We want a soccer robot that a child of six or over can play against alone: a floor toy that hunts the ball while the child dribbles it away. When its front touches the ball, that's a tackle, and three tackles or five minutes end the game. The ball is settled: 80 mm across, sending infrared at 38 kHz. The robot has to pick it up from 1.5 m and go after it whichever way it rolls. The player picks one of three speeds on the robot, the fastest 0.8 m/s, and can stop it with one press. Score and time must be readable from above, and a tackle should be heard. We also need two play modes and a proper off.

Keep it within 220 x 220 x 90 mm and 550 g with batteries in. It runs on AA cells, which the parents fit. It'll play on hard floors and on thin play mats with a 3 mm edge. It will hit walls at full speed, and somebody will lean a hand on it, so count on 150 N. EN 71-1 and EN IEC 62115 apply, including the 850 mm drop. The batteries may only be reached with a tool, and whatever that tool undoes mustn't get lost. We sell nearly all of these online, so it gets thrown about in a parcel and every rattle, stuck button or dead unit comes straight back to us. Nothing should get pressed or snapped in the box.

Plan for 100,000 a year. The maker moulds and assembles plastic toys. Moulds with side actions have to be the exception there, and the assembly line works by hand, so nothing should need aligning or adjusting, and no two plugs should be easy to swap.

The designer's answer:

**What the game asks of the machine**

I design for 492 g with cells, a weight of 4.8 N. The cases that size it are:
- Chasing at 0.8 m/s, and turning to a ball at any bearing.
- A wall at 0.8 m/s: ½ × 0.492 × 0.8² = 0.16 J into the front.
- A hand of 150 N anywhere on top.
- A fall of 850 mm: 0.492 × 9.81 × 0.85 = 4.1 J.

**1. Two driven wheels, so that it turns on the spot**

A steered car with a 120 mm wheelbase and 30° of lock turns at 120 / tan 30° = 208 mm radius, so it circles a ball that rolls behind it. Four driven wheels turn on the spot, but their tyres scrub. Two wheels, 119 mm apart and driven in opposite directions, do it with hardly any.

The third support is a 16 mm acetal ball, 72 mm behind the axle. In a spin it moves sideways, where a plain roller would drag. The cells' centres lie behind the axle, so the tail stays down. In braking the nose dips on to a roller 41 mm ahead of the axle. It hangs 4 mm above the floor, so a 3 mm mat edge passes under it and the tyres stay loaded.

**2. The drive: small motors and three gear stages**

- **Need:** on a play mat I allow a tenth of the weight as drag, 0.48 N. That is 0.24 N × 32.5 mm = 8 mN m a wheel.
- **Motor:** a 130-size, 6 V motor gives 1.2 mN m running. Spur stages of 10:30, 10:32 and 12:38 make 30.4:1. At 73% efficiency the wheel gets 1.2 × 30.4 × 0.73 = 27 mN m.
- **Speed:** at its rated 300 rpm the 65 mm wheel runs at 1.0 m/s, so 0.8 m/s leaves room for control.
- **Overload:** the driver limits each motor to 1 A, about 100 mN m at the wheel. With all the weight on the wheels and a friction of 0.8, the tyres slip at 63 mN m.

Two stages of 5.5:1 would need 55-tooth wheels, 27.5 mm across at module 0.5. The largest here is 19 mm, which keeps the case 24 mm high. Nylon and acetal alternate through the train, so no gear runs on its own material. Case and cover fit both sides of the robot.

Outside the cover, 5.6 mm of axle and hub boss would turn bare and could wind up a child's hair. So each cover carries a fixed sleeve that guards 5 mm of it. The last 0.6 mm is running clearance with no seal, and hair can still get in there, so the guard is to be tried with hair.

**3. A hand's weight goes to the wheels, not to the gears**

Three struts of the shell end 0.1 mm above each gear case. The load runs through case, brass bushes and axle to the wheel. If the whole hand comes down over one wheel, the 2.9 mm axle bends most in the outer bush, at 150 × 10.3 mm / 2.39 mm³ = 650 MPa. Headed 23MnB4 steel, hardened to 32 HRC (about 1,000 MPa), bears that; soft wire would bend. At the step to the 2.7 mm wheel seat it's 150 × 7.9 / 1.93 = 610 MPa before the notch counts; that has to be worked out, and the step rounded if need be.

**4. Feeling a tackle and surviving a wall**

Signal strength alone can't tell a touch from a near miss, so a sliding bumper works a micro switch. Its face is 44 mm wide and spans 35.6 to 41.5 mm above the floor, which takes in the ball's middle at 40 mm. It travels 2.5 mm against two light springs.

Then its shoulders meet two broad stops in the chassis, with about 0.9 mm still free ahead of the switch. If bar and chassis yield some 1.15 mm (an estimate), the wall gives 2 × 0.16 J / 1.15 mm, about 275 N. I design for 290 N. That's only 5% over an estimate, so yield and stresses have to be worked out. If the bar comes more than 0.9 mm nearer the switch, the switch must move back; its clearance is to be tested too. The bar is acetal, which slides on ABS and takes repeated blows.

**5. Finding the ball**

Three 38 kHz receivers look ahead and 52° to each side, through polycarbonate windows that pass infrared. Nothing looks back; the robot spins to search. The ball's bearing closes the steering loop, so the wheels have no encoders.

**6. Controls that a parcel can't press**

The four keys sit in a football dome, in a 10 mm well. Their crown lies 6 mm below the shell's top, so a flat carton wall can't reach them. Flanges under the dome keep them in. The score shows on four LED digits behind a sloping lens. The digits run up the slope, so they read from the robot's left.

**7. Power, boards and leads**

- Four AA cells give the motors 6 V. The door has two tabs and one M2.5 screw, which a washer keeps captive.
- A three-position slide switch underneath gives mode A, off and mode B.
- Polarity guard, resettable fuses and current limits protect the boards against a reversed set of cells and a jammed wheel.
- Battery and motor wires are 24 AWG, signal wires 28 AWG. The plugs have 2, 3, 4, 5, 9 and 11 pins, so no two can be swapped.
- The shell's lead has a loop of slack, so it can be plugged before closing. Walls part the wires from the wheels, and no wire crosses a turning joint.

**How each family is made**

- **Shell, dome, keys, chassis, door, hubs, gear cases:** injection-moulded ABS, with walls mostly near 2 mm and draft along one pull. Only the chassis (roller pin hole) and gear case (ear holes) need slides.
- **Bumper, gears and roller:** moulded acetal or, for two gears in each drive, nylon.
- **Lens and windows:** moulded polycarbonate. **Tyres:** moulded TPE, stripped off the core.
- **Axles and roller pin:** cold-headed and knurled. **Bushes:** turned in one chucking, so bore and seat run true.
- **Contacts:** stamped. **Springs:** coiled.
- **Bought:** motors, switches, display, receivers, sounder, castor ball, gear pins, connectors and screws.

**Order of assembly**

1. Fit insert, contacts, roller, castor, sounder and mode switch to the chassis.
2. Drop in receivers and windows, then the sprung bumper; screw down the retainer with its switch.
3. Build each drive: press in the bush, push the motor in from the inner side, then add pinion, pins, gears, axle, cover and wheel from the outer side. Lower both in and fix each with two upright screws.
4. Screw in the main board and plug the leads.
5. Fill the shell from below: lens with display, dome, keys, key board.
6. Plug its lead and close the body with six screws from underneath.
7. Cells and door come last.

For service, those six screws open the body. Wheels are pressed on, so a worn drive is changed whole.

**Check against the brief**

| Target | Verdict |
|---|---|
| 220 x 220 x 90 mm | Met: 199 x 191 x 79 mm, bumper included |
| 550 g | Met at the design mass of 492 g; to be weighed |
| 0.8 m/s | Met on paper with fresh cells: 1.0 m/s at rated speed; to be tested on worn ones |
| Any direction | Turning on the spot met, by opposed wheels; finding a ball behind it is to be tested |
| Ball seen at 1.5 m, touch counted | Sight to be tested; touch not met on the outer front until the bumper is changed |
| Three speeds, one-press stop, two modes and off | Keys and switch provided; to be tested with the firmware, as is the game's end at three tackles or five minutes |
| Score and time from above, sound | Four 9.6 mm digits have room for both, but read from the left; legibility through the tinted lens to be tested, and loudness, since the sounder faces the floor |
| 3 mm mat edge | Clearance met: 4 mm at the roller, 4.2 mm at the castor's cup; the climb is to be tested |
| Wall at full speed | Designed for 290 N, but not yet shown to hold: yield and stresses to be worked out, then tested, with the switch's clearance |
| 150 N hand | Axle holds in the bush by calculation; its step to be worked out, whole body to be tested |
| 850 mm drop, EN 71-1, EN IEC 62115 | To be tested, and the hubs' guards with hair |
| Tool access, captive screw | Met: one screw, kept by a washer of 2.1 mm bore on its 2.5 mm thread |
| Parcel | Keys sheltered; the bumper isn't until its packaging is drawn. To be tested. Keys can lift 0.4 mm and the castor ball has play; if they rattle, those gaps must shrink |
| 100,000 a year, few side actions, no adjusting, no swapped plugs | Output not shown: cavities and cycle times to be worked out. The rest met: two of the moulds have slides, no step adjusts anything, and each plug has its own number of pins |

**Trade-offs I accept**

- A ball that meets the flank, beyond the bumper, isn't counted.
- The bumper stands 5 mm ahead of the shell, so the packaging must hold the robot by its shell. That packaging is still to be drawn.
- It's designed for a leaning hand, but not to be stood on.

**What must still change**

- The front is about 157 mm wide, and a ball that meets its outer parts isn't counted either. The bumper must reach across it and work the switch even when touched at either end, without jamming in its guides; that may mean lower side windows and a heavier bar.

This change isn't in the model that follows. I won't release it before it is, since it's the game's own rule, nor before the hubs' guards have passed their trial with hair, since they protect a child.

design.py (build123d, millimetres) builds the pieces and their assembly, and ends with product, the parts list, where each made piece names the folder of its shop programs. Its other words: bodies: what moves as one, the first standing still; joins: how the copies of a body hold; joints: a tree, each at 0 in the pose drawn; holds_by: the pair that keeps a setting, or hand, or load; flexible: thin and springy; stops: copies that meet at the end of a range; couples: gears, screws, belts and cables; followers: pushed along until they touch; rolls: how it runs on the floor; springs: their two ends; cables: drawn only; order: each copy with the way it comes from, and how far; show: about six seconds of the product at work; along: threaded on before the wire is fixed; yearly: how many are made in a year; spec: the ratings, loads, sizes and flows of such a product; turn: leaves its place by turning; drives: what moves each axis. Part 1 of 2:

FILE: design.py
"""Ball-chasing soccer robot: two geared wheels under a three-cornered shell. The nose points to -x, the left wheel lies at -y."""
import functools
import math

from build123d import *


SKIN, WALL, THIN = 2.2, 2, 1.6
DRAFT, RIB_DRAFT = 1, 0.6
PLAY = 0.2  # between mouldings that slide or nest
BOSS, PILOT, CLEAR = 5.6, 2.1, 2.9  # for 2.6 mm tapping screws
SMALL_BOSS, SMALL_PILOT, SMALL_CLEAR = 4.6, 1.75, 2.5  # for 2.2 mm tapping screws

# Shell. A row is (height, distance to a side, distance to a corner, corner radius).
RIM_Z, TOP_Z = 41, 79
SHELL_ROWS = [(RIM_Z + 1, 89.6, 103.8, 40), (48, 84.3, 98.5, 36), (54, 78.2, 92.3, 31), (60, 71, 85.2, 25), (66, 62.4, 76.5, 17), (72, 51.7, 65.6, 10), (TOP_Z, 37, 49, 7)]
BANDS, BAND_RISE, BAND_GAP = [(57, 59.8), (69.8, 71.8)], 0.35, 32.4
WELL, WELL_Z, WELL_DRAFT = (32.8, 44, 4), 69, 1.5
SHELL_SCREWS = [(86 * math.cos(math.radians(corner + a)), 86 * math.sin(math.radians(corner + a))) for corner in (0, 120, 240) for a in (-25, 25)]
SCREW_CUP, SCREW_RECESS, SCREW_SEAT_Z = 7.2, 4.7, RIM_Z + 0.3  # their heads lie flush in the chassis' flange

# Football dome and keys. The seams of the ball's panels meet at these points, and at their mirror images.
DOME_R, DOME_TOP, BALL_R, DOME_WALL = 29.4, 72.2, 120, 1.8
SEAM_FRONT, SEAM_SIDE, SEAM_MID, SEAM_BACK, SEAM_TIP = (-19, 6.7), (-7.7, 13.9), (3.1, 7.1), (16.2, 12.1), (24.4, 0)
SEAM_OUTER = [(16.3, 21.1), (5.8, 27.3), (-6.4, 24.3)]
GROOVES = [(SEAM_FRONT, 126), (SEAM_OUTER[0], 20), (SEAM_OUTER[2], 160)]  # start and heading
KEY_GAP, KEY_PROUD, KEY_WALL, KEY_TRAVEL = 1.6, 0.7, 1.3, 0.5
KEY_SEAT_Z, KEY_FLANGE, KEY_LIFT = 65.5, 1.2, 0.4  # a key rests on its switch, with room to lift under the dome
KEY_FOOT_Z = KEY_SEAT_Z - KEY_LIFT - KEY_FLANGE
KEY_AT = {"slow": (4.7, 17.6), "medium": (-7.8, 0), "fast": (4.7, -17.6), "power": (12.4, 0)}
BAR_L, BAR_W, BAR_PITCH, SIGN_DEPTH = 8.5, 2, 4.2, 0.35
KEY_BOARD_Z, BOARD_T, SMALL_BOARD_T, TACT_H = 56.5, 1.6, 1.2, 7
KEY_SCREWS = [(37 * math.cos(math.radians(a)), 37 * math.sin(math.radians(a))) for a in (0, 120, 240)]

# Score display, in the plane of its pane: x runs up the slope
PANE_AT, PANE_SLOPE, PANE_L, PANE_W = (-59.6, 0, 64), 32.7, 41.4, 15.2
PANE = Location(PANE_AT, (0, -PANE_SLOPE, 0))
LENS_SEAT, LENS_T, DISPLAY_L, DISPLAY_W, DISPLAY_T = 0.6, 1.7, 43, 15, 6
DIGIT_PITCH, DIGIT_H, DIGIT_W = 10.8, 9.6, 5.2
LENS_SCREWS, LENS_EAR_Z, LENS_EAR_T = [(-52, -13.5), (-52, 13.5)], 64.2, 2
DISPLAY_SCREWS, LENS_WALL_X = [(-9, -10.6), (-9, 10.6)], (-14, 12)
DISPLAY_PINS = [((k - 2.5) * 2.54, y) for y in (-5.08, 5.08) for k in range(6)]

# Chassis
BELLY_Z, FLANGE_Z, FLANGE = 13, 39.4, (88.7, 102.9, 39.1)
TUB_ROWS = [(BELLY_Z, 55.5, 66, 26), (19, 65.2, 77.2, 30), (26, 71.5, 84.5, 33), (33, 75.4, 89, 35), (40, 77.6, 91.6, 36)]
FLOOR_Z = BELLY_Z + WALL
BLOCK_Z, BLOCK_X, NOSE_X, NOSE_W = 26, -84, -89.6, 13.4
EYE_AT, EYE_ANGLE, EYE_FACE = (-76.8, 31.3), 52, 12.2
EYES = [Location((NOSE_X, 0, 0))] + [Location((EYE_AT[0], side * EYE_AT[1], 0), -side * EYE_ANGLE) for side in (-1, 1)]  # x runs inward from each face
WINDOW_W, WINDOW_Z, WINDOW_PROUD = 8.2, 28.7, 1.2
POCKET_Z, POCKET_W, EYE_DEPTH, EYE_BOARD = BLOCK_Z + THIN, 10.3, 4.8, (10, 7.7)
WINDOW_FOOT_Z = POCKET_Z + 0.6  # a window rests on its sill, with room for the gate's stub under its flange
SKIRT_Z, SKIRT_L, SKIRT_FLARE = 12.2, 60, 0.5
BULKHEAD_Y = 52.6  # a wall of chassis and shell parts each wheel from the boards and wires

# Bumper
SHELF_Z, BUMPER_TRAVEL = 35.5, 2.5
BUMPER_X, BUMPER_SWEEP, BUMPER_W, BUMPER_H, NOTCH_W, BAR_T = -94.8, 1.8, 44, 5.2, 9.6, 3.2
LIP_W, LIP_H, BUMPER_EDGE = 1.3, 0.7, 1.2
GUIDE_X, GUIDE_W = -87.6, 50.6
ARM_STEP_X, ARM_END_X, ARM_Y, EAR_L, TIE_Z = -81, -68, 13, 2.5, 38.4
STOP_X, GUSSET_T, GUSSET_THROAT = ARM_STEP_X + BUMPER_TRAVEL + 0.06, (1.1, 3.2), 3  # each stop's gusset thickens from front to back
SPRING_Y, SPRING_D, SPRING_WIRE, SPRING_FITTED, SPRING_FREE = 9, 4, 0.25, 10, 12
BUMPER_Z = SHELF_Z + 0.1
SPRING_Z, SPRING_SEAT_X = BUMPER_Z + BUMPER_H / 2, ARM_END_X + SPRING_FITTED
SPRING_PEG_L, RAMP_L, RAMP_H = 7, 2.8, 5
RETAINER_SCREWS = [(-61, -16.6), (-61, 16.6)]
LEVER_SWITCH_AT, LEVER_SWITCH, LEVER_HOLES = (-86.8, 0, 37.7), (4.8, 8.6, 3.2), [(3, -2), (3, 2)]
LEVER_PIVOT, LEVER_L, LEVER_HOLE, TONGUE_X = (-0.7, 3.6), 8, 1.6, LEVER_SWITCH_AT[0] + 1.6
STUD_AT, STUD_D, STUD_HEAD_D, STUD_HEAD_H = [(LEVER_SWITCH_AT[0] + x, y) for x, y in LEVER_HOLES], LEVER_HOLE - 0.15, 3.2, 0.4

# Wheels and drives. In a drive's own frame z runs outward along the axle and x toward the motor.
AXLE_X, WHEEL_R, WHEEL_Y, WHEEL_W = -13, 32.5, 64, 9
TYRE_T, TYRE_SIDE, TYRE_STRETCH, HUB_FACE_R, TREAD_GROOVES, TYRE_KEYS = 2.5, 1.8, 0.15, 21, 48, 6
DIMPLE_AT = (6, 26)
DRIVE_Y = 32
DRIVES = [Plane((AXLE_X, side * DRIVE_Y, WHEEL_R), x_dir=(-1, 0, 0), z_dir=(0, side, 0)).location for side in (-1, 1)]
MODULE, SHIFT, BACKLASH = 0.5, 0.3, 0.1
STAGES = [(10, 30), (10, 32), (12, 38)]  # teeth, from the motor on: 30.4 to 1
SECOND_X = MODULE * sum(STAGES[2]) / 2
FIRST_X = SECOND_X + MODULE * sum(STAGES[1]) / 2
MOTOR_X = FIRST_X + MODULE * sum(STAGES[0]) / 2
MOTOR_D, MOTOR_FLATS, MOTOR_L, MOTOR_BOSS, MOTOR_SHAFT, MOTOR_SHAFT_END = 20.1, 15.1, 25, 6.15, 2, 9.5  # 130-size motor (FA-130 outline)
MOTOR_SOCKET, MOTOR_SEAT = 9, 2.9
CASE_R, CASE_H, CASE_END = 12, 16, MOTOR_X + 9.6
CASE_SCREWS, CASE_EARS, EAR_T = [(-9.2, -9.2), (38.4, 8)], [(-17, 11.3), (19.5, -4.6)], 2  # the ears' holes in x and z
PINION_Z, FIRST_Z, SECOND_Z, OUTPUT_Z, FACE = 2.2, 3.2, 7.4, 11.2, 3  # where each gear's teeth begin
PINION_FACE, WEB_RECESS = FACE + 1.8, 1.4
END_FLOAT, PIN_D, PIN_L, PIN_Z, PIN_FLOAT = 0.3, 2, 14, (1, 2.4), 0.5
BUSH_BORE, BUSH_D, BUSH_L, BUSH_FLANGE, BUSH_FLANGE_T, BUSH_LEAD = 3, 5, 3.2, 6.5, 0.8, 0.3
GUARD_BORE, GUARD_D, GUARD_NOTCH = 7.2, 9.4, 5.1  # a fixed sleeve on the gear cover keeps hair off the hub's boss
GUARD_END = WHEEL_Y - DRIVE_Y - WHEEL_W + 1.2  # 0.6 short of the hub's ribs
AXLE_D, AXLE_SEAT_D, AXLE_L, AXLE_STEP, COLLAR_D, COLLAR_T = 2.9, 2.7, 29.5, 19.6, 4.5, 1
COLLAR_Z = BUSH_L + BUSH_FLANGE_T + END_FLOAT
GRIP, WHEEL_GRIP, LIGHT_GRIP = 0.06, 0.04, 0.02  # by which a moulded bore is smaller than what is pressed into it, without a knurl's crests
DRIVE_SCREWS = [(AXLE_X - x, side * (DRIVE_Y + z)) for side in (-1, 1) for x, z in CASE_EARS]
ROLLER_D, ROLLER_W, FORK_Y, ROLLER_PIN_D = 11, 7, 3.8, 2
# The axle lies ahead of the centre of mass: a ball castor bears the tail, and the roller, which clears a mat's edge, catches the nose in braking.
ROLLER_CLEAR = 4
ROLLER_AT, ROLLER_ROOF, ROLLER_POCKET = (-54, 0, ROLLER_CLEAR + ROLLER_D / 2), ROLLER_CLEAR + ROLLER_D + 0.8, 10.6
HUMP_LAP = 0.5
CASTOR_X, CASTOR_D, CASTOR_LIP_Z, CASTOR_SEAT_Z = 59, 16, 4.2, 22
CASTOR_CAP_T = 2.8  # the cap bears the ball when a hand leans on the tail, and in a fall
CASTOR_AT, CASTOR_SCREWS = (CASTOR_X, 0, CASTOR_D / 2), [(CASTOR_X, -12), (CASTOR_X, 12)]

# Battery bay for four IEC LR6 (AA) cells
BAY_X, BAY_L, BAY_W, BAY_ROOF, BAY_WALL = 14, 60.4, 57, 29.7, 1.8
CELL_PITCH, CELL_L, CELL_Z = 15, 50.3, 22.2
CELL_X = [BAY_X + (k - 1.5) * CELL_PITCH for k in range(4)]
DOOR_Z, DOOR_T, DOOR_BEVEL, DOOR_SCREW_X = BELLY_Z + THIN, 2.6, 12, -24  # the door is thick enough to catch the cells in a fall
DOOR_TAB_Y, DOOR_TAB_W, DOOR_TAB_L, DOOR_TAB_T, DOOR_SWING = 14.5, 10, 4, 1.8, 15
DOOR_END, CUP_Z, TAB_Z, TAB_WINDOW_Z = BAY_X + BAY_L / 2 + BAY_WALL, 17.2, FLOOR_Z + 0.25, FLOOR_Z + DOOR_TAB_T + 0.7
SCOOP_AT, SCOOP_W, SCOOP_ROOF = (-19, -14), 14, 27  # room for a fingertip beside the first cell's plus end
DOOR_SCREW_L, DOOR_SCREW_HOLE, WASHER_T, WASHER_BORE = 8, 2.7, 0.5, 2.1  # M2.5
INSERT_HOLE, INSERT_L = 3.5, 4  # the standard hole, d + 1, for an M2.5 heat-set insert, whose knurl is 3.9 across
SHOULDER_Z = CUP_Z + WASHER_T
INSERT_Z = SHOULDER_Z + THIN  # it is set from inside, so that the screw draws it against a shoulder
CONTACT_T, CONTACT_W, CONTACT_Z, TAG_W, TAG_H, PIP_D, PIP_H = 0.3, 12, 14.9, 3, 4.5, 2.2, 0.8
CELL_SPRING_D, CELL_SPRING_WIRE, CELL_SPRING_FITTED, CELL_SPRING_FREE = 5, 0.5, 5, 8
CONTACT_Y, CONTACT_H = CONTACT_T + (PIP_H + CELL_L + CELL_SPRING_FITTED) / 2, BAY_ROOF - CONTACT_Z
MINUS_ENDS = [(x, (-1) ** k) for k, x in enumerate(CELL_X)]  # x, and the side of the bay
END_CONTACTS = [CELL_X[0], CELL_X[3]]  # plus, minus
BRIDGES = [(BAY_X, -1), (BAY_X - CELL_PITCH, 1), (BAY_X + CELL_PITCH, 1)]  # x, and the side of the bay

# Boards, switch and sounder
MAIN_X, MAIN_L, MAIN_W, MAIN_Z = 24, 44, 68, 36.4
MAIN_SCREWS = [(x, side * y) for x, y in ((14, 21), (41, 25)) for side in (-1, 1)]
PITCH, SOCKET_DEPTH, SOCKET_H, PLUG_OUT = 2, 6.25, 4.8, 2.4  # JST PH, side entry
FRONT_ROW, REAR_ROW, SIDE_ROW = MAIN_X - MAIN_L / 2 + SOCKET_DEPTH, MAIN_X + MAIN_L / 2 - SOCKET_DEPTH, MAIN_W / 2 - SOCKET_DEPTH
SOCKETS = {  # pins, x, y, turn; no two have the same number of pins, so that no plug can take another's place
    "battery": (2, 31, -SIDE_ROW, 0), "sounder": (3, 22, -SIDE_ROW, 0), "mode": (4, 24, SIDE_ROW, 180),
    "motors": (5, FRONT_ROW, -10, -90), "shell": (9, REAR_ROW, 0, 90), "nose": (11, FRONT_ROW, 10, -90)}
SIGNAL_WIRE, POWER_WIRE = 1.1, 1.3  # 28 and 24 AWG, over the insulation
SHELL_CLIP_X, SHELL_CLIP_Y, SHELL_CLIP_Z = 53, (-4.5, 4.5), 51.5  # the slots for the display's and the keys' lead, and their upper end
NOSE_CLIP = (-12, SOCKETS["nose"][2], 37.6)  # the floor of the slot for the nose's lead
MODE_AT, MODE_BODY, MODE_STEP, MODE_SCREWS = (24, 41, FLOOR_Z + 7.2), (16, 7.5, 7), 3, [(-12, 0), (12, 0)]
MODE_PINS = [((k - 1.5) * MODE_STEP, y) for y in (-1.5, 1.5) for k in range(4)]
SOUNDER_AT, SOUNDER_D, SOUNDER_H = (22, -42, FLOOR_Z + 1), 14, 5
KEY_PADS = [(20, 12.5 + (k - 2) * PITCH) for k in range(5)]
DISPLAY_PADS = [(14, (k - 1.5) * PITCH) for k in range(4)]
MODE_PADS = [((1.5 - k) * PITCH, 4.6) for k in range(4)]
RECEIVER_AT, EYE_PADS = (0, 0.8), [((k - 1) * PITCH, -2.6) for k in range(3)]
PAD_HOLE, PIN_HOLE = 0.8, 0.9


def slope(angle):
    return math.tan(math.radians(angle))


def mirrored(points):
    return [(x, -y) for x, y in reversed(points)]


def polygon(points, grow=0.0):
    """A face inside the points, with its edges moved outward by grow."""
    clockwise = sum(a[0] * b[1] - a[1] * b[0] for a, b in zip(points, points[1:] + points[:1])) < 0
    rim = Wire.make_polygon(points[::-1] if clockwise else points)
    return Face(rim.offset_2d(grow, kind=Kind.INTERSECTION) if grow else rim)


def trigon(side, corner, radius, grow=0.0):
    """The three-cornered outline: three wide arcs and three tangent corner arcs, with a corner toward +x."""
    side, corner, radius = side + grow, corner + grow, radius + grow
    out, flat = corner - radius, side - radius
    centre, hub = Vector(out, 0).rotate(Axis.Z, 120), Vector((out ** 2 - flat ** 2) / (2 * flat - out), 0)
    joint = centre + (centre - hub).normalized() * radius
    other = Vector(joint.X, -joint.Y)
    arcs = [Edge.make_three_point_arc(joint, (-side, 0), other), Edge.make_three_point_arc(other, Vector(corner, 0).rotate(Axis.Z, 240), joint.rotate(Axis.Z, 120))]
    return Face(Wire([arc.rotate(Axis.Z, turn) for turn in (0, 120, 240) for arc in arcs]))


def sections(rows):
    return [Pos(0, 0, z) * trigon(*sizes) for z, *sizes in rows]


def row_at(rows, z):
    """The outline's sizes at height z, on the cubic through the four nearest rows."""
    near = sorted(rows, key=lambda row: abs(row[0] - z))[:4]
    weights = [math.prod((z - b[0]) / (a[0] - b[0]) for b in near if b is not a) for a in near]
    return tuple(sum(w * row[k] for w, row in zip(weights, near)) for k in (1, 2, 3))


def inset(rows, wall, z0, z1):
    """The rows of the surface that lies one wall further in, from height z0 to z1."""
    inner = []
    for z, *sizes in rows:
        lean = math.atan((row_at(rows, z + 0.5)[0] - row_at(rows, z - 0.5)[0]))
        inner.append((z + wall * math.sin(lean), *(size - wall * math.cos(lean) for size in sizes)))
    return [(z, *row_at(inner, z)) for z in (z0 + (z1 - z0) * k / (len(rows) - 1) for k in range(len(rows)))]


def tapered(profile, z0, z1, angle=DRAFT):
    """The profile extruded from height z0 to z1, narrowing on its way by the draft angle."""
    solids = [Solid.extrude_taper(face, (0, 0, abs(z1 - z0)), angle) for face in profile.faces()]
    return [Pos(0, 0, z0) * (solid if z1 > z0 else solid.mirror(Plane.XY)) for solid in solids]


def rib(x0, x1, y0, y1, root, tip, angle=RIB_DRAFT):
    """A drafted block with these sizes at its tip."""
    return tapered(polygon([(x0, y0), (x1, y0), (x1, y1), (x0, y1)], abs(tip - root) * slope(angle)), root, tip, angle)


def post(d, root, tip, angle=RIB_DRAFT):
    """A drafted round post, or the pin that cores a hole, of diameter d at its tip."""
    height, plane = abs(tip - root), Plane((0, 0, root), z_dir=(0, 0, tip - root))
    return Solid.make_cone(d / 2 + height * slope(angle), d / 2, height, plane) if angle else Solid.make_cylinder(d / 2, height, plane)


def block(x0, x1, y0, y1, z0, z1):
    return Solid.make_box(abs(x1 - x0), abs(y1 - y0), abs(z1 - z0), Plane((min(x0, x1), min(y0, y1), min(z0, z1))))


def lead_in(d, mouth, way, size=0.3):
    """The chamfer at the mouth of a hole that runs from height mouth along way (1 or -1)."""
    return post(d, mouth, mouth + way * size, 45)


def pilot(d, mouth, end):
    """The drafted hole for a tapping screw, of diameter d at 3 mm from its mouth."""
    return post(d - 2 * (abs(end - mouth) - 3) * slope(RIB_DRAFT), mouth, end)


def clip_slot(width, mouth, end):
    """The slot of a wire clip, along x, with a lead-in at its mouth."""
    return rib(-2, 2, -width / 2, width / 2, mouth, end) + rib(-2, 2, -width / 2, width / 2, mouth, mouth + math.copysign(1, end - mouth), 35)


def ball(top):
    """The cap of the football, with its crown at height top; all such caps share one centre."""
    radius = BALL_R + top - DOME_TOP
    return Solid.make_sphere(radius, Plane((0, 0, top - radius), x_dir=(0, 0, -1), z_dir=(1, 0, 0)))


def panel(key):
    """The corners of a key's panel on the football."""
    side = [SEAM_SIDE, SEAM_MID, SEAM_BACK, *SEAM_OUTER]
    front, back = [SEAM_MID, SEAM_SIDE, SEAM_FRONT], [SEAM_BACK, SEAM_MID]
    return {"slow": side, "fast": mirrored(side), "medium": front + mirrored(front), "power": [SEAM_TIP, *back, *mirrored(back)]}[key]


SHELL_ROOM = inset(SHELL_ROWS, SKIN, RIM_Z + 1, TOP_Z - WALL)


@functools.cache
def make_shell():
    seat, front = PANE * Pos(0, 0, -LENS_SEAT), block(-100, 0, -BAND_GAP / 2, BAND_GAP / 2, RIM_Z, TOP_Z)
    with BuildPart() as bands:
        for low, high in BANDS:
            lower, upper = row_at(SHELL_ROWS, low), row_at(SHELL_ROWS, high)
            loft(sections([(low - 1, *lower), (low + BAND_RISE, *lower), (high + BAND_RISE, *upper)]), ruled=True)
        add(front, mode=Mode.SUBTRACT)
    with BuildPart() as seams:  # a fine groove sets off the upper edge of each matt band
        for _, high in BANDS:
            upper = row_at(SHELL_ROWS, high)
            seam = tapered(trigon(*upper, 0.5), high + 1, high - BAND_RISE, 10)[0]
            add(seam.cut(*tapered(trigon(*upper, -0.3), high - 1, high + 2, 10)))
        add(front, mode=Mode.SUBTRACT)
    with BuildPart() as well:
        add(tapered(trigon(*WELL), TOP_Z, WELL_Z, WELL_DRAFT))
        fillet(well.edges().group_by(Axis.Z)[0], 1)
        add(post(2 * (DOME_R + PLAY), WELL_Z, WELL_Z - WALL, 0))
    with BuildPart() as fittings:
        add(tapered(trigon(*WELL, WALL), TOP_Z, WELL_Z - WALL, WELL_DRAFT))
        with Locations(*KEY_SCREWS):
            add(post(BOSS, WELL_Z - 1, KEY_BOARD_Z))
        with Locations(*SHELL_SCREWS):
            add(post(SMALL_BOSS, WELL_Z, RIM_Z + THIN))
        with Locations(*LENS_SCREWS):
            add(post(SMALL_BOSS, TOP_Z, LENS_EAR_Z))
        add(lens_frame(THIN, Keep.TOP))
        # the wall beside each wheel, and three struts on it that take a hand's weight straight to the gear case
        for side in (-1, 1):
            add(rib(-62, 58, side * (BULKHEAD_Y - 0.45), side * (BULKHEAD_Y + 0.45), TOP_Z, RIM_Z + 0.3))
            with Locations(*[(AXLE_X + k * 6, 0) for k in (-1, 0, 1)]):
                add(rib(-0.45, 0.45, side * (DRIVE_Y + CASE_H - 4), side * BULKHEAD_Y, TOP_Z, WHEEL_R + CASE_R + 0.1))
        # the clip whose two slots pinch the leads of display and keys
        mouth = SHELL_CLIP_Z - 6 * SIGNAL_WIRE
        add(rib(SHELL_CLIP_X - 0.5, SHELL_CLIP_X + 0.5, SHELL_CLIP_Y[0] - 3.5, SHELL_CLIP_Y[1] + 3.5, TOP_Z, mouth))
        with Locations(*[(SHELL_CLIP_X, y) for y in SHELL_CLIP_Y]):
            add(clip_slot(SIGNAL_WIRE - 0.1, mouth, SHELL_CLIP_Z), mode=Mode.SUBTRACT)
    with BuildPart() as room:
        loft(sections(SHELL_ROOM))
        extrude(sections(SHELL_ROOM[:1])[0], amount=-1)
        add(fittings.part, mode=Mode.SUBTRACT)
    with BuildPart() as shell:
        loft(sections(SHELL_ROWS))
        extrude(sections(SHELL_ROWS[:1])[0], amount=-1)
        add(bands.part)
        add(room.part, mode=Mode.SUBTRACT)
        add([well.part, seams.part], mode=Mode.SUBTRACT)
        chamfer(shell.faces().sort_by(Axis.Z)[-1].inner_wires()[0].edges(), 0.4)
        # recess of the score display
        add(lens_frame(THIN + 0.9, Keep.BOTTOM), mode=Mode.SUBTRACT)
        mouth = seat * Face.make_rect(PANE_L, PANE_W)
        loft([mouth, Pos(-1, 0, 8) * seat * Face.make_rect(PANE_L + 3, PANE_W + 2)], mode=Mode.SUBTRACT)
        pilots = [(SHELL_SCREWS, SMALL_PILOT, RIM_Z + THIN, 6.2), (KEY_SCREWS, PILOT, KEY_BOARD_Z, WELL_Z - WALL - KEY_BOARD_Z), (LENS_SCREWS, SMALL_PILOT, LENS_EAR_Z, 5.1)]
        add([Pos(*at) * pilot(d, z, z + depth) for places, d, z, depth in pilots for at in places], mode=Mode.SUBTRACT)
    return shell.part


def lens_frame(width, keep):
    """Above the sloping seat of the lens, the wall round the display's recess; below it, the room for the lens."""
    reach = PANE_L / 2 * math.cos(math.radians(PANE_SLOPE)) + THIN + 0.3
    root, tip = (TOP_Z + 1, RIM_Z) if keep == Keep.TOP else (RIM_Z, TOP_Z + 1)
    wall = rib(PANE_AT[0] - reach, PANE_AT[0] + reach, -PANE_W / 2 - width, PANE_W / 2 + width, root, tip)[0]
    return wall.split(Plane(PANE * Pos(0, 0, -LENS_SEAT)), keep)


def make_dome():
    under, inner = WELL_Z - WALL, DOME_R - DOME_WALL
    with BuildPart() as guides:
        for key in KEY_AT:  # the guides of the outer keys run into the dome's wall
            add(tapered(polygon([(x, y + math.copysign(1.6, y) * (math.hypot(x, y) > inner - 1.5)) for x, y in panel(key)], 0.85), DOME_TOP, KEY_SEAT_Z))
    with BuildPart() as room:
        add([post(2 * inner, KEY_BOARD_Z, KEY_SEAT_Z - 2, DRAFT), post(2 * inner - 0.6, KEY_SEAT_Z - 2, DOME_TOP, DRAFT)])
        add(ball(DOME_TOP - DOME_WALL), mode=Mode.INTERSECT)
        add(guides.part, mode=Mode.SUBTRACT)
    with BuildPart() as seams:
        runs = [(SEAM_TIP, 0)] + [((x, side * y), side * heading) for (x, y), heading in GROOVES for side in (-1, 1)]
        add([Location((x, y, 0), heading) * block(-1, 14, -0.3, 0.3, KEY_SEAT_Z, TOP_Z) for (x, y), heading in runs])
        add(ball(DOME_TOP - 0.35), mode=Mode.SUBTRACT)
    with BuildPart() as dome:
        add(post(2 * DOME_R - 0.4, KEY_SEAT_Z, DOME_TOP + 1))
        add(ball(DOME_TOP), mode=Mode.INTERSECT)
        fillet(dome.edges().filter_by(lambda edge: edge.bounding_box().min.Z > KEY_SEAT_Z and edge.length > 3 * DOME_R), 1.5)
        add(post(2 * DOME_R - 0.2, KEY_SEAT_Z, KEY_BOARD_Z))
        # three ears lie under the well's floor, round its screw bosses
        with BuildSketch(Plane.XY.offset(under)):
            with PolarLocations(KEY_SCREWS[0][0] - 4, 3):
                SlotCenterToCenter(8, 9)
            with Locations(*KEY_SCREWS):
                Circle(BOSS / 2 + PLAY, mode=Mode.SUBTRACT)
        extrude(amount=KEY_SEAT_Z - under)
        add(room.part, mode=Mode.SUBTRACT)
        add([hole for key in KEY_AT for hole in tapered(polygon(panel(key), PLAY + 0.1 - KEY_GAP / 2), DOME_TOP + 1, KEY_SEAT_Z, RIB_DRAFT)], mode=Mode.SUBTRACT)
        add(seams.part, mode=Mode.SUBTRACT)
    return dome.part


def key_cap(key, bars):
    top, foot = DOME_TOP + KEY_PROUD, KEY_FOOT_Z
    with BuildPart() as sign:
        with BuildSketch(Plane.XY.offset(KEY_SEAT_Z)):
            with Locations(KEY_AT[key]):
                if bars:
                    with GridLocations(BAR_PITCH, 0, bars, 1):
                        Rectangle(BAR_W, BAR_L)
                else:
                    Circle(5.2)
                    Circle(3.7, mode=Mode.SUBTRACT)
                    Rectangle(6, 4, align=(Align.MIN, Align.CENTER), mode=Mode.SUBTRACT)
                    Rectangle(5.8, 1.6, align=(Align.MIN, Align.CENTER))
        extrude(amount=10)
        add(ball(top - SIGN_DEPTH), mode=Mode.SUBTRACT)
    with BuildPart() as room:
        add(tapered(polygon(panel(key), -KEY_GAP / 2 - KEY_WALL), foot, top, RIB_DRAFT))
        add(ball(top - THIN), mode=Mode.INTERSECT)
    with BuildPart() as cap:
        add(tapered(polygon(panel(key), -KEY_GAP / 2), foot + KEY_FLANGE, top + 1, RIB_DRAFT))
        add(ball(top), mode=Mode.INTERSECT)
        fillet(cap.edges().filter_by(lambda edge: edge.bounding_box().max.Z > KEY_SEAT_Z + 1), 0.4)
        with BuildSketch(Plane.XY.offset(foot)):  # flange
            add(polygon(panel(key), -PLAY))
            Circle(DOME_R - DOME_WALL - 0.35, mode=Mode.INTERSECT)
        extrude(amount=KEY_FLANGE)
        add([room.part, sign.part], mode=Mode.SUBTRACT)
        with Locations(KEY_AT[key]):  # stem
            add(post(2.4, top - 1.2 - math.hypot(*KEY_AT[key]) ** 2 / (2 * BALL_R), KEY_BOARD_Z + TACT_H))
    return cap.part


def make_key_slow():
    return key_cap("slow", 1)


def make_key_medium():
    return key_cap("medium", 2)


def make_key_fast():
    return key_cap("fast", 3)


def make_key_power():
    return key_cap("power", 0)


def make_lens():
    back, half = -LENS_T - DISPLAY_T, DISPLAY_W / 2 + PLAY
    with BuildPart() as ears:  # level in the product, so that their screws stand upright
        add(PANE.inverse() * block(-70, -40, -20, 20, LENS_EAR_Z - LENS_EAR_T, LENS_EAR_Z))
        centres = [PANE.inverse() * Pos(*at, LENS_EAR_Z - LENS_EAR_T / 2) for at in LENS_SCREWS]
        with BuildSketch(Plane.XY.offset(back)):
            for at in (c.position for c in centres):
                with Locations((at.X, at.Y - math.copysign(1, at.Y))):
                    RectangleRounded(6, 8.6, 1)
                with Locations((at.X, at.Y)):
                    SlotOverall(3.3, SMALL_CLEAR, mode=Mode.SUBTRACT)
        extrude(amount=-back, mode=Mode.INTERSECT)
    with BuildPart() as lens:
        add(rib(-DISPLAY_L / 2, DISPLAY_L / 2, -half - 1.3, half + 1.3, -LENS_T, -LENS_SEAT))
        add(rib(-PANE_L / 2 + 0.6, PANE_L / 2 - 0.6, -PANE_W / 2 + PLAY, PANE_W / 2 - PLAY, -LENS_SEAT, 0))
        add(rib(*LENS_WALL_X, -half - 1.2, half + 1.2, -LENS_T, back))  # side walls
        with Locations(*DISPLAY_SCREWS):
            add([post(SMALL_BOSS, -LENS_T, back), post(SMALL_BOSS, -LENS_T, -LENS_SEAT)])
            add(pilot(SMALL_PILOT, back, back + 5.9), mode=Mode.SUBTRACT)
        add(ears.part)
        add(rib(-DISPLAY_L, DISPLAY_L, -half, half, back, -LENS_T), mode=Mode.SUBTRACT)
    return lens.part


def block_outline(grow=0.0):
    """The sensor block under the bumper, with a slanted face at each side."""
    along = Vector(EYE_FACE / 2, 0).rotate(Axis.Z, 90 - EYE_ANGLE)
    half = [(BLOCK_X, NOSE_W / 2), (EYE_AT[0] - along.X, EYE_AT[1] - along.Y), (EYE_AT[0] + along.X, EYE_AT[1] + along.Y), (-58, 26)]
    return polygon(half + mirrored(half), grow)


def skirt(side, grow):
    """The slot for a wheel, which flares with the wheel's rim; grow gives the wall round it."""
    length, width, rise = SKIRT_L - 2 * BAY_WALL + 2 * grow, WHEEL_W + 2.4 + 2 * grow, 15
    with BuildPart() as body:
        for z, more, wider in ((SKIRT_Z, 0, 0), (SKIRT_Z + rise, 2 * rise * SKIRT_FLARE, 2 * rise * slope(DRAFT))):
            with BuildSketch(Plane((AXLE_X, side * (WHEEL_Y - WHEEL_W / 2), z))):
                RectangleRounded(length + more, width + wider, 3 + 1.8 * grow)
        loft(ruled=True)
    return body.part


def door_outline(grow):
    """The door covers the bay and, with its tapering front, the finger scoop and the screw."""
    half = [(DOOR_END, BAY_W / 2 + 1.4), (BAY_X - BAY_L / 2 - 1.4, BAY_W / 2 + 1.4), (DOOR_SCREW_X - 5.7, 17)]
    with BuildSketch() as outline:
        add(polygon(half + mirrored(half), grow))
        fillet(outline.vertices(), 2 + grow)
    return outline.sketch


def scoop(grow):
    """The room for a fingertip at the front of the battery bay; grow gives the wall round it."""
    with BuildSketch() as outline:
        with Locations(SCOOP_AT):
            Circle(SCOOP_W / 2 + grow)
            Rectangle(SCOOP_W / 2 + grow, SCOOP_W + 2 * grow, align=(Align.MIN, Align.CENTER))
    return tapered(outline.sketch, BELLY_Z, SCOOP_ROOF + grow)


def roller_pocket(grow):
    """The room for the roller between its fork's cheeks and up into the belly; grow gives the wall round it."""
    x, length, width = ROLLER_AT[0], ROLLER_POCKET / 2 + grow, FORK_Y + 0.1 + grow
    return tapered(polygon([(x - length, -width), (x + length, -width), (x + length, width), (x - length, width)]), 0, ROLLER_ROOF + grow, RIB_DRAFT)


def chassis_fittings():
    """All that stands inside the tub."""
    roof, bay_x, bay_y = BAY_ROOF + BAY_WALL, BAY_L / 2 + BAY_WALL, BAY_W / 2 + BAY_WALL
    motor_x, motor_y, motor_z = AXLE_X - MOTOR_X, DRIVE_Y - MOTOR_L - 0.4, WHEEL_R - MOTOR_D / 2
    with BuildPart() as gusset:  # under the bumper, it ties the stop to the sensor block's front wall; its throat is round
        front, back, y, top = BLOCK_X + 2, STOP_X + 0.5, ARM_Y + 0.3, SHELF_Z - 2 * PLAY
        outline = [(front, y), (back, y), (back, y + GUSSET_T[1]), (front, y + GUSSET_T[0])]
        add(tapered(polygon(outline, (RIM_Z - BLOCK_Z) * slope(RIB_DRAFT)), BLOCK_Z, top, RIB_DRAFT))
        add(Location((STOP_X - GUSSET_THROAT / 2, y, top), (90, 0, 0)) * post(GUSSET_THROAT, -5, 5, 0), mode=Mode.SUBTRACT)
    with BuildPart() as fittings:
        # the bumper's guide, whose broad front end stops it, and the spring's seat
        add(rib(STOP_X, ARM_STEP_X + BUMPER_TRAVEL + 2, ARM_Y + 0.3, ARM_Y + 5, BELLY_Z, RIM_Z))
        add(rib(STOP_X, ARM_END_X, ARM_Y + 0.3, ARM_Y + 2.2, BELLY_Z, RIM_Z))
        add(gusset.part)
        add(rib(ARM_END_X - 1, SPRING_SEAT_X + 1.3, ARM_Y + 0.3, ARM_Y + 1.6, BELLY_Z, RIM_Z))
        add(rib(SPRING_SEAT_X + 0.03, SPRING_SEAT_X + 1.3, SPRING_Y - 3.5, ARM_Y + 1, BELLY_Z, RIM_Z))
        add(rib(SPRING_SEAT_X - 1.5, SPRING_SEAT_X + 1, SPRING_Y - 3.5, SPRING_Y - 2.3, BELLY_Z, RIM_Z))
        add(rib(SPRING_SEAT_X - 1.5, SPRING_SEAT_X + 1, SPRING_Y + 2.3, ARM_Y + 1, BELLY_Z, RIM_Z))
        # cradle of a gear case
        add(rib(-24, -22.7, DRIVE_Y - 1.7, BULKHEAD_Y, BELLY_Z, WHEEL_R - CASE_R + 2.5))
        add(rib(-25, -21, DRIVE_Y - 0.1, DRIVE_Y + CASE_H + THIN + 0.1, WHEEL_R, WHEEL_R - CASE_R - 0.1), mode=Mode.SUBTRACT)
        # the wall beside a wheel, notched for its hub's guard
        add(rib(-75, 75, BULKHEAD_Y - 0.55, BULKHEAD_Y + 0.55, BELLY_Z, RIM_Z))
        add(rib(AXLE_X - GUARD_NOTCH, AXLE_X + GUARD_NOTCH, BULKHEAD_Y - 2, BULKHEAD_Y + 2, RIM_Z, WHEEL_R - GUARD_NOTCH), mode=Mode.SUBTRACT)
        # ribs that tie the battery bay to the tub
        add(rib(DOOR_END - 0.5, 95, 21.45, 22.55, BELLY_Z, BAY_ROOF - 3))
        add(rib(DOOR_END - 3.1, DOOR_END - 2, bay_y - 0.5, BULKHEAD_Y, BELLY_Z, BAY_ROOF - 3))
        mirror(about=Plane.XZ)
        # the castor's collar with its rib, and the hump over the roller, whose back runs into the motors' saddle
        add([Pos(CASTOR_X, 0) * post(CASTOR_D + 4, BELLY_Z, CASTOR_SEAT_Z), *rib(DOOR_END - 0.5, 95, -0.55, 0.55, BELLY_Z, CASTOR_SEAT_Z - 0.5), Pos(HUMP_LAP, 0) * roller_pocket(WALL)[0]])
        # saddle under the motors, and the stop between their end caps
        add(rib(motor_x - 0.7, motor_x + 0.7, -motor_y - 7, motor_y + 7, BELLY_Z, motor_z + 4))
        for side in (-1, 1):
            add(rib(motor_x - 2, motor_x + 2, side * motor_y, side * (motor_y + 9), WHEEL_R, motor_z - 0.1), mode=Mode.SUBTRACT)
        add([eye * solid for eye in EYES for solid in rib(1, EYE_DEPTH + SMALL_BOARD_T + 1.65, -POCKET_W / 2 - 1.3, POCKET_W / 2 + 1.3, BELLY_Z, SHELF_Z)])
        # battery bay with the door's ledge and the boss for its insert
        add(rib(BAY_X - bay_x + 0.15, BAY_X + bay_x - 0.15, -bay_y + 0.15, bay_y - 0.15, BELLY_Z, roof))
        extrude(Pos(0, 0, BELLY_Z) * door_outline(BAY_WALL), amount=THIN + BAY_WALL)
        with Locations((DOOR_SCREW_X, 0)):
            add([post(13, BELLY_Z, INSERT_Z), post(7.6, BELLY_Z, INSERT_Z + INSERT_L)])
        add(scoop(BAY_WALL))
        with Locations(SOUNDER_AT[:2]):
            add(post(SOUNDER_D + 2.8, BELLY_Z, SOUNDER_AT[2] + 2.8))
        add([Pos(*at) * post(boss, root, top) for places, root, top, boss, _, _ in chassis_posts() for at in places])
    return fittings.part


def chassis_posts():
    """Screw posts: places, root, top, diameter, and the diameter and depth of their pilot holes."""
    mode = [(MODE_AT[0] + x, MODE_AT[1] + y) for x, y in MODE_SCREWS]
    return [(DRIVE_SCREWS, BELLY_Z, WHEEL_R - EAR_T / 2, BOSS, PILOT, 7), (RETAINER_SCREWS, BELLY_Z, RIM_Z, BOSS, PILOT, 10),
            (MAIN_SCREWS, BAY_ROOF, MAIN_Z, SMALL_BOSS, SMALL_PILOT, 5.5), (mode, BELLY_Z, MODE_AT[2], BOSS, PILOT, 7.5),
            (CASTOR_SCREWS, BELLY_Z, CASTOR_SEAT_Z, BOSS, PILOT, 7.2)]


def battery_room():
    """The hollow of the battery bay, with the slots of its contacts."""
    with BuildPart() as dividers:
        add([solid for x in CELL_X[1:] for solid in rib(x - CELL_PITCH / 2 - 0.6, x - CELL_PITCH / 2 + 0.6, -BAY_W, BAY_W, BAY_ROOF, BAY_ROOF - 4)])
        lips = [(BAY_X + k * CELL_PITCH, side) for side, steps in ((1, (-2, 0, 2)), (-1, (-2, -1, 1, 2))) for k in steps]
        add([solid for x, side in lips for solid in rib(x - 2.4, x + 2.4, side * (CONTACT_Y - 1.45), side * BAY_W, BAY_ROOF, DOOR_Z)])
        slots = [(x, side, CONTACT_W + CELL_PITCH) for x, side in BRIDGES] + [(x, -1, CONTACT_W) for x in END_CONTACTS]
        add([solid for x, side, w in slots for solid in rib(x - w / 2 - 0.05, x + w / 2 + 0.05, side * (CONTACT_Y - CONTACT_T - 0.05), side * 2 * BAY_W, DOOR_Z, BAY_ROOF)], mode=Mode.SUBTRACT)
    with BuildPart() as room:
        add(rib(BAY_X - BAY_L / 2 + 0.15, BAY_X + BAY_L / 2 - 0.15, -CONTACT_Y, CONTACT_Y, DOOR_Z, BAY_ROOF))
        add(dividers.part, mode=Mode.SUBTRACT)
        add([block(x - TAG_W / 2 - 0.25, x + TAG_W / 2 + 0.25, -CONTACT_Y, -CONTACT_Y + 1, BAY_ROOF, BAY_ROOF + 3) for x in END_CONTACTS])
        extrude(Pos(0, 0, BELLY_Z) * door_outline(0), amount=THIN)
        add(scoop(0))
        with Locations((DOOR_SCREW_X, 0)):
            add([post(8.8, BELLY_Z, SHOULDER_Z), post(DOOR_SCREW_HOLE, SHOULDER_Z, INSERT_Z, 0), post(INSERT_HOLE, INSERT_Z, INSERT_Z + INSERT_L, 0)])
        for y in (-DOOR_TAB_Y, DOOR_TAB_Y):
            add(block(DOOR_END - 3, DOOR_END, y - DOOR_TAB_W / 2 - PLAY, y + DOOR_TAB_W / 2 + PLAY, DOOR_Z, TAB_WINDOW_Z))
            add(block(DOOR_END, DOOR_END + DOOR_TAB_L + 1, y - DOOR_TAB_W / 2 - PLAY, y + DOOR_TAB_W / 2 + PLAY, FLOOR_Z, TAB_WINDOW_Z))
    return room.part


def nose_slots():
    """The bumper's slot and the notches whose front ends stop its ears; then each window's slot, its receiver's pocket and the way for the wires."""
    behind = EYE_DEPTH + SMALL_BOARD_T + 0.35
    slots = rib(BUMPER_X, ARM_STEP_X + 2, -BUMPER_W / 2 - PLAY, BUMPER_W / 2 + PLAY, RIM_Z + 1, SHELF_Z)
    slots += rib(ARM_END_X - EAR_L, ARM_END_X + BUMPER_TRAVEL + 0.4, -ARM_Y - 3, ARM_Y + 3, RIM_Z + 1, SHELF_Z)
    for front, back, width, floor in ((-WINDOW_PROUD - PLAY, THIN + 1, WINDOW_W + PLAY, WINDOW_Z - 0.1), (THIN, behind, POCKET_W, POCKET_Z), (behind - 1, behind + 2, 7.4, POCKET_Z)):
        slots += [eye * solid for eye in EYES for solid in rib(front, back, -width / 2, width / 2, RIM_Z + 1, floor)]
    return slots


@functools.cache
def make_chassis():
    with BuildPart() as fork:
        x, _, z = ROLLER_AT
        with BuildSketch(Plane.XZ):
            with Locations((x, z)):
                Circle(2.8)
            Polygon((x - 2.6, z - 1), (x + 2.6, z - 1), (x + ROLLER_POCKET / 2 - 0.4, ROLLER_ROOF), (x - ROLLER_POCKET / 2 + 0.4, ROLLER_ROOF), align=None)
        extrude(amount=10, both=True)
        add(rib(-70, 70, -FORK_Y - 1.9, FORK_Y + 1.9, ROLLER_ROOF, 0), mode=Mode.INTERSECT)
    with BuildPart() as ramps:  # they squeeze the bumper's springs on to their seats as it goes in
        add(rib(SPRING_SEAT_X + 0.03, SPRING_SEAT_X + RAMP_L + 0.6, SPRING_Y - 0.9, SPRING_Y + 0.9, FLOOR_Z, RIM_Z + RAMP_H))
        split(bisect_by=Plane((SPRING_SEAT_X, 0, RIM_Z - 0.5), z_dir=(RAMP_H, 0, -RAMP_L)))
        mirror(about=Plane.XZ)
    with BuildPart() as clip:  # for the nose's lead, on the bay's roof
        x, y, z = NOSE_CLIP
        add(rib(x - 0.6, x + 0.6, y - 4.5, y + 4.5, BAY_ROOF + BAY_WALL, z + 6 * SIGNAL_WIRE))
        with Locations((x, y)):
            add(clip_slot(3 * SIGNAL_WIRE - 0.1, z + 6 * SIGNAL_WIRE, z), mode=Mode.SUBTRACT)
    # the castor's ball drops into its cup from above, and the cup's lip keeps it in
    r, belt = CASTOR_D / 2, CASTOR_D / 2 - 1.6
    cup = turned([(0, CASTOR_LIP_Z), (r + 0.9, CASTOR_LIP_Z), (r + 1.9, belt), (r + 2.1, FLOOR_Z), (0, FLOOR_Z)])
    socket = turned([(0, CASTOR_LIP_Z), (r - 0.65, CASTOR_LIP_Z), (r + PLAY, belt), (r + 2 * PLAY, CASTOR_SEAT_Z), (0, CASTOR_SEAT_Z)])
    with BuildSketch() as sensor_block:
        add(block_outline(0.1))
        fillet(sensor_block.vertices().filter_by(lambda corner: abs(corner.Y) > GUIDE_W / 2), 0.8)
    fittings = chassis_fittings()
    with BuildPart() as room:
        loft(sections(inset(TUB_ROWS, SKIN, FLOOR_Z, RIM_Z + 0.5)))
        add(tapered(block_outline(0.1 - THIN), RIM_Z + 0.5, POCKET_Z, RIB_DRAFT))
        add(fittings, mode=Mode.SUBTRACT)
    with BuildPart() as chassis:
        loft(sections(TUB_ROWS))
        extrude(Pos(0, 0, FLANGE_Z) * trigon(*FLANGE), amount=RIM_Z - FLANGE_Z)
        with BuildSketch(Plane.XY.offset(RIM_Z)):  # lip inside the shell's rim
            add(trigon(*SHELL_ROOM[0][1:], -PLAY))
            add(trigon(*SHELL_ROOM[0][1:], -PLAY - 1.2), mode=Mode.SUBTRACT)
            with Locations((BLOCK_X, 0)):
                Rectangle(30, 80, mode=Mode.SUBTRACT)
        extrude(amount=1)
        # sensor block with its nose, and the bumper's shelf between two cheeks
        add(tapered(sensor_block.sketch, FLANGE_Z, BLOCK_Z, RIB_DRAFT) + rib(NOSE_X, BLOCK_X + 3, -NOSE_W / 2, NOSE_W / 2, SHELF_Z, BLOCK_Z) + rib(GUIDE_X + 0.3, BLOCK_X + 4, -GUIDE_W / 2, GUIDE_W / 2, RIM_Z, SHELF_Z - 1.4))
        add([skirt(-1, BAY_WALL), skirt(1, BAY_WALL), fork.part, Pos(CASTOR_X, 0) * cup])
        add(room.part, mode=Mode.SUBTRACT)
        add([ramps.part, clip.part])
        add([skirt(-1, 0), skirt(1, 0), battery_room(), *roller_pocket(0), Pos(CASTOR_X, 0) * socket], mode=Mode.SUBTRACT)
        for slot in nose_slots():
            add(slot, mode=Mode.SUBTRACT)
        # screw holes, and the openings of switch, sounder and roller pin
        with Locations(*SHELL_SCREWS):
            add(post(SCREW_CUP, RIM_Z, RIM_Z + THIN))
            add([post(SCREW_RECESS, FLANGE_Z, SCREW_SEAT_Z), post(SMALL_CLEAR, SCREW_SEAT_Z, RIM_Z + THIN, 0)], mode=Mode.SUBTRACT)
        add([Pos(*at) * pilot(d, top, top - depth) for places, _, top, _, d, depth in chassis_posts() for at in places], mode=Mode.SUBTRACT)
        add([Pos(*at) * post(2.6, BELLY_Z, top - depth - THIN) for places, _, top, _, _, depth in chassis_posts()[:2] for at in places], mode=Mode.SUBTRACT)  # the tall posts are cored from below
        with BuildSketch(Plane.XY.offset(BELLY_Z)):
            with Locations(MODE_AT[:2]):
                RectangleRounded(2 * MODE_STEP + 4.4, 4.2, 0.3)
            with Locations(SOUNDER_AT[:2]):
                Circle(0.9)
                with PolarLocations(3.8, 6):
                    Circle(0.9)
        extrude(amount=WALL, mode=Mode.SUBTRACT)
        with Locations(SOUNDER_AT[:2]):
            add([post(SOUNDER_D + 0.1, MODE_AT[2], SOUNDER_AT[2], 0), post(SOUNDER_D - 2, MODE_AT[2], FLOOR_Z, 0)], mode=Mode.SUBTRACT)
        add(Location(ROLLER_AT, (90, 0, 0)) * post(ROLLER_PIN_D - LIGHT_GRIP, -7, 7, 0), mode=Mode.SUBTRACT)
    return chassis.part


def make_battery_door():
    top = TAB_Z + DOOR_TAB_T
    with BuildPart() as door:
        add(tapered(door_outline(-0.3), DOOR_Z, DOOR_Z - DOOR_T))
        chamfer(door.edges().group_by(Axis.Z)[0], DOOR_T - THIN)
        split(bisect_by=Plane((DOOR_END - 0.35, 0, DOOR_Z), z_dir=(-1, 0, slope(DOOR_BEVEL))))  # room for the rear edge to swing
        add([solid for x in CELL_X[1:] for solid in rib(x - CELL_PITCH / 2 - 0.5, x - CELL_PITCH / 2 + 0.5, -23, 23, DOOR_Z, DOOR_Z + 1.6)])
        with BuildSketch(Plane.XZ):
            corners = [(-2.8, DOOR_Z), (-0.3, DOOR_Z), (-0.3, TAB_Z), (DOOR_TAB_L - 0.5, TAB_Z), (DOOR_TAB_L, TAB_Z + 0.45), (DOOR_TAB_L, top), (-1.4, top), (-2.8, top - 1.4)]
            Polygon(*[(DOOR_END + x, z) for x, z in corners], align=None)
        tab = extrude(amount=DOOR_TAB_W / 2, both=True, mode=Mode.PRIVATE)
        with Locations((0, -DOOR_TAB_Y), (0, DOOR_TAB_Y)):
            add(tab)
        with Locations((DOOR_SCREW_X, 0)):
            add(post(8.3, DOOR_Z, CUP_Z))
            add([post(5.6, DOOR_Z - DOOR_T, CUP_Z - THIN), post(DOOR_SCREW_HOLE, BELLY_Z, CUP_Z, 0)], mode=Mode.SUBTRACT)
    return door.part


def make_castor_cap():  # the ball runs against the floor of its cup
    with BuildPart() as cap:
        with BuildSketch(Plane((CASTOR_X, 0, CASTOR_SEAT_Z))):
            Circle(CASTOR_D / 2 + 2)
            SlotCenterToCenter(2 * CASTOR_SCREWS[1][1], 7, rotation=90)
        extrude(amount=CASTOR_CAP_T)
        with Locations(*CASTOR_SCREWS):
            add(post(CLEAR, CASTOR_SEAT_Z, CASTOR_SEAT_Z + CASTOR_CAP_T, 0), mode=Mode.SUBTRACT)
        with Locations((CASTOR_X, 0)):
            add(post(CASTOR_D + PLAY, CASTOR_SEAT_Z, CASTOR_D, DRAFT))
            chamfer(cap.edges().group_by(Axis.Z)[0], 0.5)
            add(post(CASTOR_D + PLAY - 2 * CASTOR_CAP_T, CASTOR_SEAT_Z + CASTOR_CAP_T, CASTOR_D + CASTOR_CAP_T, DRAFT), mode=Mode.SUBTRACT)
    return cap.part


def make_castor_ball():
    with BuildPart() as castor:
        Sphere(CASTOR_D / 2)
    return castor.part

def make_bumper():
    top, half, web = BUMPER_Z + BUMPER_H, BUMPER_W / 2, LEVER_SWITCH_AT[2] - STUD_HEAD_H - PLAY
    radius, corner = (half ** 2 + BUMPER_SWEEP ** 2) / (2 * BUMPER_SWEEP), (BUMPER_X + BUMPER_SWEEP, half)
    arm = [(ARM_END_X, NOTCH_W / 2), (ARM_END_X, ARM_Y), (ARM_STEP_X, ARM_Y), (ARM_STEP_X, half)]
    with BuildSketch() as plan:
        with BuildLine():
            ThreePointArc(corner, (BUMPER_X, 0), *mirrored([corner]))
            side = [(BUMPER_X + BAR_T, NOTCH_W / 2), *arm, corner]
            Polyline(*mirrored(side), *side)
        make_face()
    with BuildPart() as bumper:
        add(tapered(plan.sketch, BUMPER_Z, top + LIP_H, RIB_DRAFT))
        fillet(bumper.edges().group_by(Axis.Z)[0].filter_by(lambda edge: abs(edge.center().Y) > half - 0.1), BUMPER_EDGE)
        add(Pos(BUMPER_X + radius, 0) * post(2 * (radius - LIP_W), top + 2 * LIP_H, top, 10), mode=Mode.SUBTRACT)  # leaves a lip along the front
        hollow = [(BUMPER_X + BAR_T - THIN, NOTCH_W / 2), *arm, corner]
        for y, outline in ((1, hollow), (-1, mirrored(hollow))):
            add(block(ARM_END_X - EAR_L, ARM_END_X, y * (ARM_Y - 1), y * (ARM_Y + 2.6), BUMPER_Z, SPRING_Z))  # stop ear
            add(tapered(polygon(outline, -THIN), BUMPER_Z, top - 1.9), mode=Mode.SUBTRACT)
            add(rib(BUMPER_X + 2, ARM_STEP_X - 1, y * (ARM_Y - 0.4), y * (ARM_Y + 1.4), top - 1, BUMPER_Z))  # leads a blow to the stop
            add(Location((ARM_END_X, y * SPRING_Y, SPRING_Z), (0, 90, 0)) * post(2.8, -1, SPRING_PEG_L, 2.8))  # the spring's end coil sits snug on this peg's root
        with BuildSketch(Plane.XZ):  # a web under the switch, which thickens behind it, ties the arms into one deep beam
            front, back = BUMPER_X + 1, ARM_END_X - 0.1
            Polygon((front, BUMPER_Z), (back, BUMPER_Z), (back - 0.1, TIE_Z), (ARM_END_X - 4, TIE_Z), (ARM_STEP_X - 0.5, web), (front, web), align=None)
        extrude(amount=NOTCH_W / 2 + 1, both=True)
    return bumper.part


def make_retainer():
    half, (x, _, z), (length, _, height) = NOTCH_W / 2 - 0.4, LEVER_SWITCH_AT, LEVER_SWITCH
    back, end = x + length + 0.1, SPRING_SEAT_X - 0.2
    with BuildPart() as retainer:
        with BuildSketch(Plane.XY.offset(RIM_Z)):
            edge = [(TONGUE_X, half + 1), (back, 12), (-81.5, 26), (-75.5, 37), (-72, 37), (-66, 29), (-66, 20.5), (end, 20.5)]
            add(polygon(edge + mirrored(edge)))
            with Locations(*RETAINER_SCREWS):
                Circle(CLEAR / 2, mode=Mode.SUBTRACT)
        extrude(amount=THIN)
        # the lever switch hangs on two heat-staked studs under the tongue, and two cheeks back it and lead its wires
        add(block(TONGUE_X, back, -half, half, z + height, RIM_Z))
        with Locations(*STUD_AT):
            add([post(STUD_D, z + height, z), post(STUD_HEAD_D, z, z - STUD_HEAD_H, 0)])
        add([solid for side in (-1, 1) for solid in rib(back, ARM_END_X, side * (half - 1.3), side * (half - 0.1), RIM_Z, TIE_Z + 0.4)])
        # a blade holds each side receiver's board down
        add([eye * solid for eye in EYES[1:] for solid in rib(EYE_DEPTH - 1, EYE_DEPTH + 3, -0.6, 0.6, RIM_Z, BUMPER_Z)])
    return retainer.part


def sensor_window(top):
    """z runs inward from the face of the sensor block, and y upward from the floor."""
    flange = THIN + 1.1
    with BuildSketch() as front:
        with Locations((0, WINDOW_Z)):
            RectangleRounded(WINDOW_W, top - WINDOW_Z, 1.3, align=(Align.CENTER, Align.MIN))
    with BuildSketch() as hollow:
        offset(front.sketch, -1.05)
    with BuildPart() as window:
        add(tapered(front.sketch, THIN, -WINDOW_PROUD))
        fillet(window.edges().group_by(Axis.Z)[0], 0.6)
        add(block(-EYE_BOARD[0] / 2, EYE_BOARD[0] / 2, WINDOW_FOOT_Z, top, THIN, flange))
        for side in (-1, 1):  # legs that bear on the receiver's board
            add(rib(side * (EYE_BOARD[0] / 2 - 1.05), side * (EYE_BOARD[0] / 2 - 0.05), WINDOW_FOOT_Z + 0.15, SHELF_Z - 0.3, flange, EYE_DEPTH))
        add(tapered(hollow.sketch, flange, 0), mode=Mode.SUBTRACT)
    return window.part


def make_nose_window():
    return sensor_window(SHELF_Z - 0.1)


def make_side_window():
    return sensor_window(RIM_Z - 0.1)


def ring(outer, bore, length):
    with BuildPart() as part:
        with BuildSketch():
            Circle(outer / 2)
            Circle(bore / 2, mode=Mode.SUBTRACT)
        extrude(amount=length)
    return part.part


def make_bumper_spring():
    return ring(SPRING_D, SPRING_D - 2 * SPRING_WIRE, SPRING_FITTED)


def make_cell_spring():
    return ring(CELL_SPRING_D, CELL_SPRING_D - 2 * CELL_SPRING_WIRE, CELL_SPRING_FITTED)


def gear_outline(teeth, pinion):
    """Involute teeth of 20 degrees. A wheel has a tooth on +x, a pinion a gap; pinions are shifted out and wheels in."""
    shift, pitch = SHIFT if pinion else -SHIFT, MODULE * teeth / 2
    base, tip, root = pitch * math.cos(math.radians(20)), pitch + MODULE * (1 + shift), pitch - MODULE * (1.25 - shift)
    involute = lambda r: math.tan(math.acos(min(base / r, 1))) - math.acos(min(base / r, 1))
    half = lambda r: (MODULE * (math.pi / 2 + 2 * shift * slope(20)) - BACKLASH / 2) / (2 * pitch) + involute(pitch) - involute(r)
    at = lambda r, angle: Vector(r * math.cos(angle), r * math.sin(angle))
    radii, step, edges = [root + (tip - root) * k / 5 for k in range(6)], 2 * math.pi / teeth, []
    for middle in (step * (k + 0.5 * pinion) for k in range(teeth)):
        rising, falling = [at(r, middle - half(r)) for r in radii], [at(r, middle + half(r)) for r in reversed(radii)]
        edges += [Edge.make_spline(rising), Edge.make_line(rising[-1], falling[0]), Edge.make_spline(falling), Edge.make_line(falling[-1], at(root, middle + step - half(root)))]
    return Face(Wire(edges))


def web_recess(teeth, hub, z):
    """The ring that thins a wheel's web, from its underside at z."""
    rim = MODULE * teeth / 2 - 2.2
    return post(2 * rim, z, z + WEB_RECESS).cut(post(hub, z + WEB_RECESS, z))


def make_pinion():  # the shaft's end bottoms in its blind bore
    with BuildPart() as pinion:
        extrude(Pos(0, 0, PINION_Z) * gear_outline(STAGES[0][0], True), amount=PINION_FACE)
        add(post(3.8, PINION_Z + PINION_FACE, MOTOR_SHAFT_END + 1.2, DRAFT))
        add([post(MOTOR_SHAFT - GRIP, 0, MOTOR_SHAFT_END, 0), lead_in(MOTOR_SHAFT - GRIP, PINION_Z, 1)], mode=Mode.SUBTRACT)
    return pinion.part


def compound_gear(wheel, pinion, z, end):
    with BuildPart() as gear:
        extrude(Pos(0, 0, z) * gear_outline(wheel, False), amount=FACE)
        extrude(Pos(0, 0, z + FACE) * gear_outline(pinion, True), amount=end - z - FACE)
        add(web_recess(wheel, 4.8, z), mode=Mode.SUBTRACT)
        add(post(4.8, z, z - 0.4, 0))
        add([post(PIN_D + PLAY, 0, CASE_H, 0), lead_in(PIN_D + PLAY, z - 0.4, 1)], mode=Mode.SUBTRACT)
    return gear.part


def make_first_gear():
    return compound_gear(STAGES[0][1], STAGES[1][0], FIRST_Z, OUTPUT_Z - END_FLOAT)


def make_second_gear():
    return compound_gear(STAGES[1][1], STAGES[2][0], SECOND_Z, OUTPUT_Z + FACE + END_FLOAT)


def make_output_gear():
    foot = COLLAR_Z + COLLAR_T
    with BuildPart() as gear:
        extrude(Pos(0, 0, OUTPUT_Z) * gear_outline(STAGES[2][1], False), amount=FACE)
        add(web_recess(STAGES[2][1], 6.2, OUTPUT_Z), mode=Mode.SUBTRACT)
        add([post(6, OUTPUT_Z + 1.5, foot), post(5.6, OUTPUT_Z + FACE, CASE_H - BUSH_FLANGE_T - END_FLOAT)])
        add([post(AXLE_D - GRIP, 0, CASE_H, 0), lead_in(AXLE_D - GRIP, foot, 1)], mode=Mode.SUBTRACT)
    return gear.part


def case_outline(grow=0.0):
    with BuildSketch() as outline:
        with Locations(((CASE_END - CASE_R) / 2, 0)):
            Rectangle(CASE_END + CASE_R + 2 * grow, 2 * (CASE_R + grow))
        fillet(outline.vertices().group_by(Axis.X)[-1], 7 + grow)
        fillet(outline.vertices().group_by(Axis.X)[0], 3 + grow)
    return outline.sketch


def motor_outline(grow=0.0):
    with BuildSketch() as outline:
        Circle(MOTOR_D / 2 + grow)
        Rectangle(MOTOR_FLATS + 2 * grow, 2 * MOTOR_D, mode=Mode.INTERSECT)
    return outline.sketch
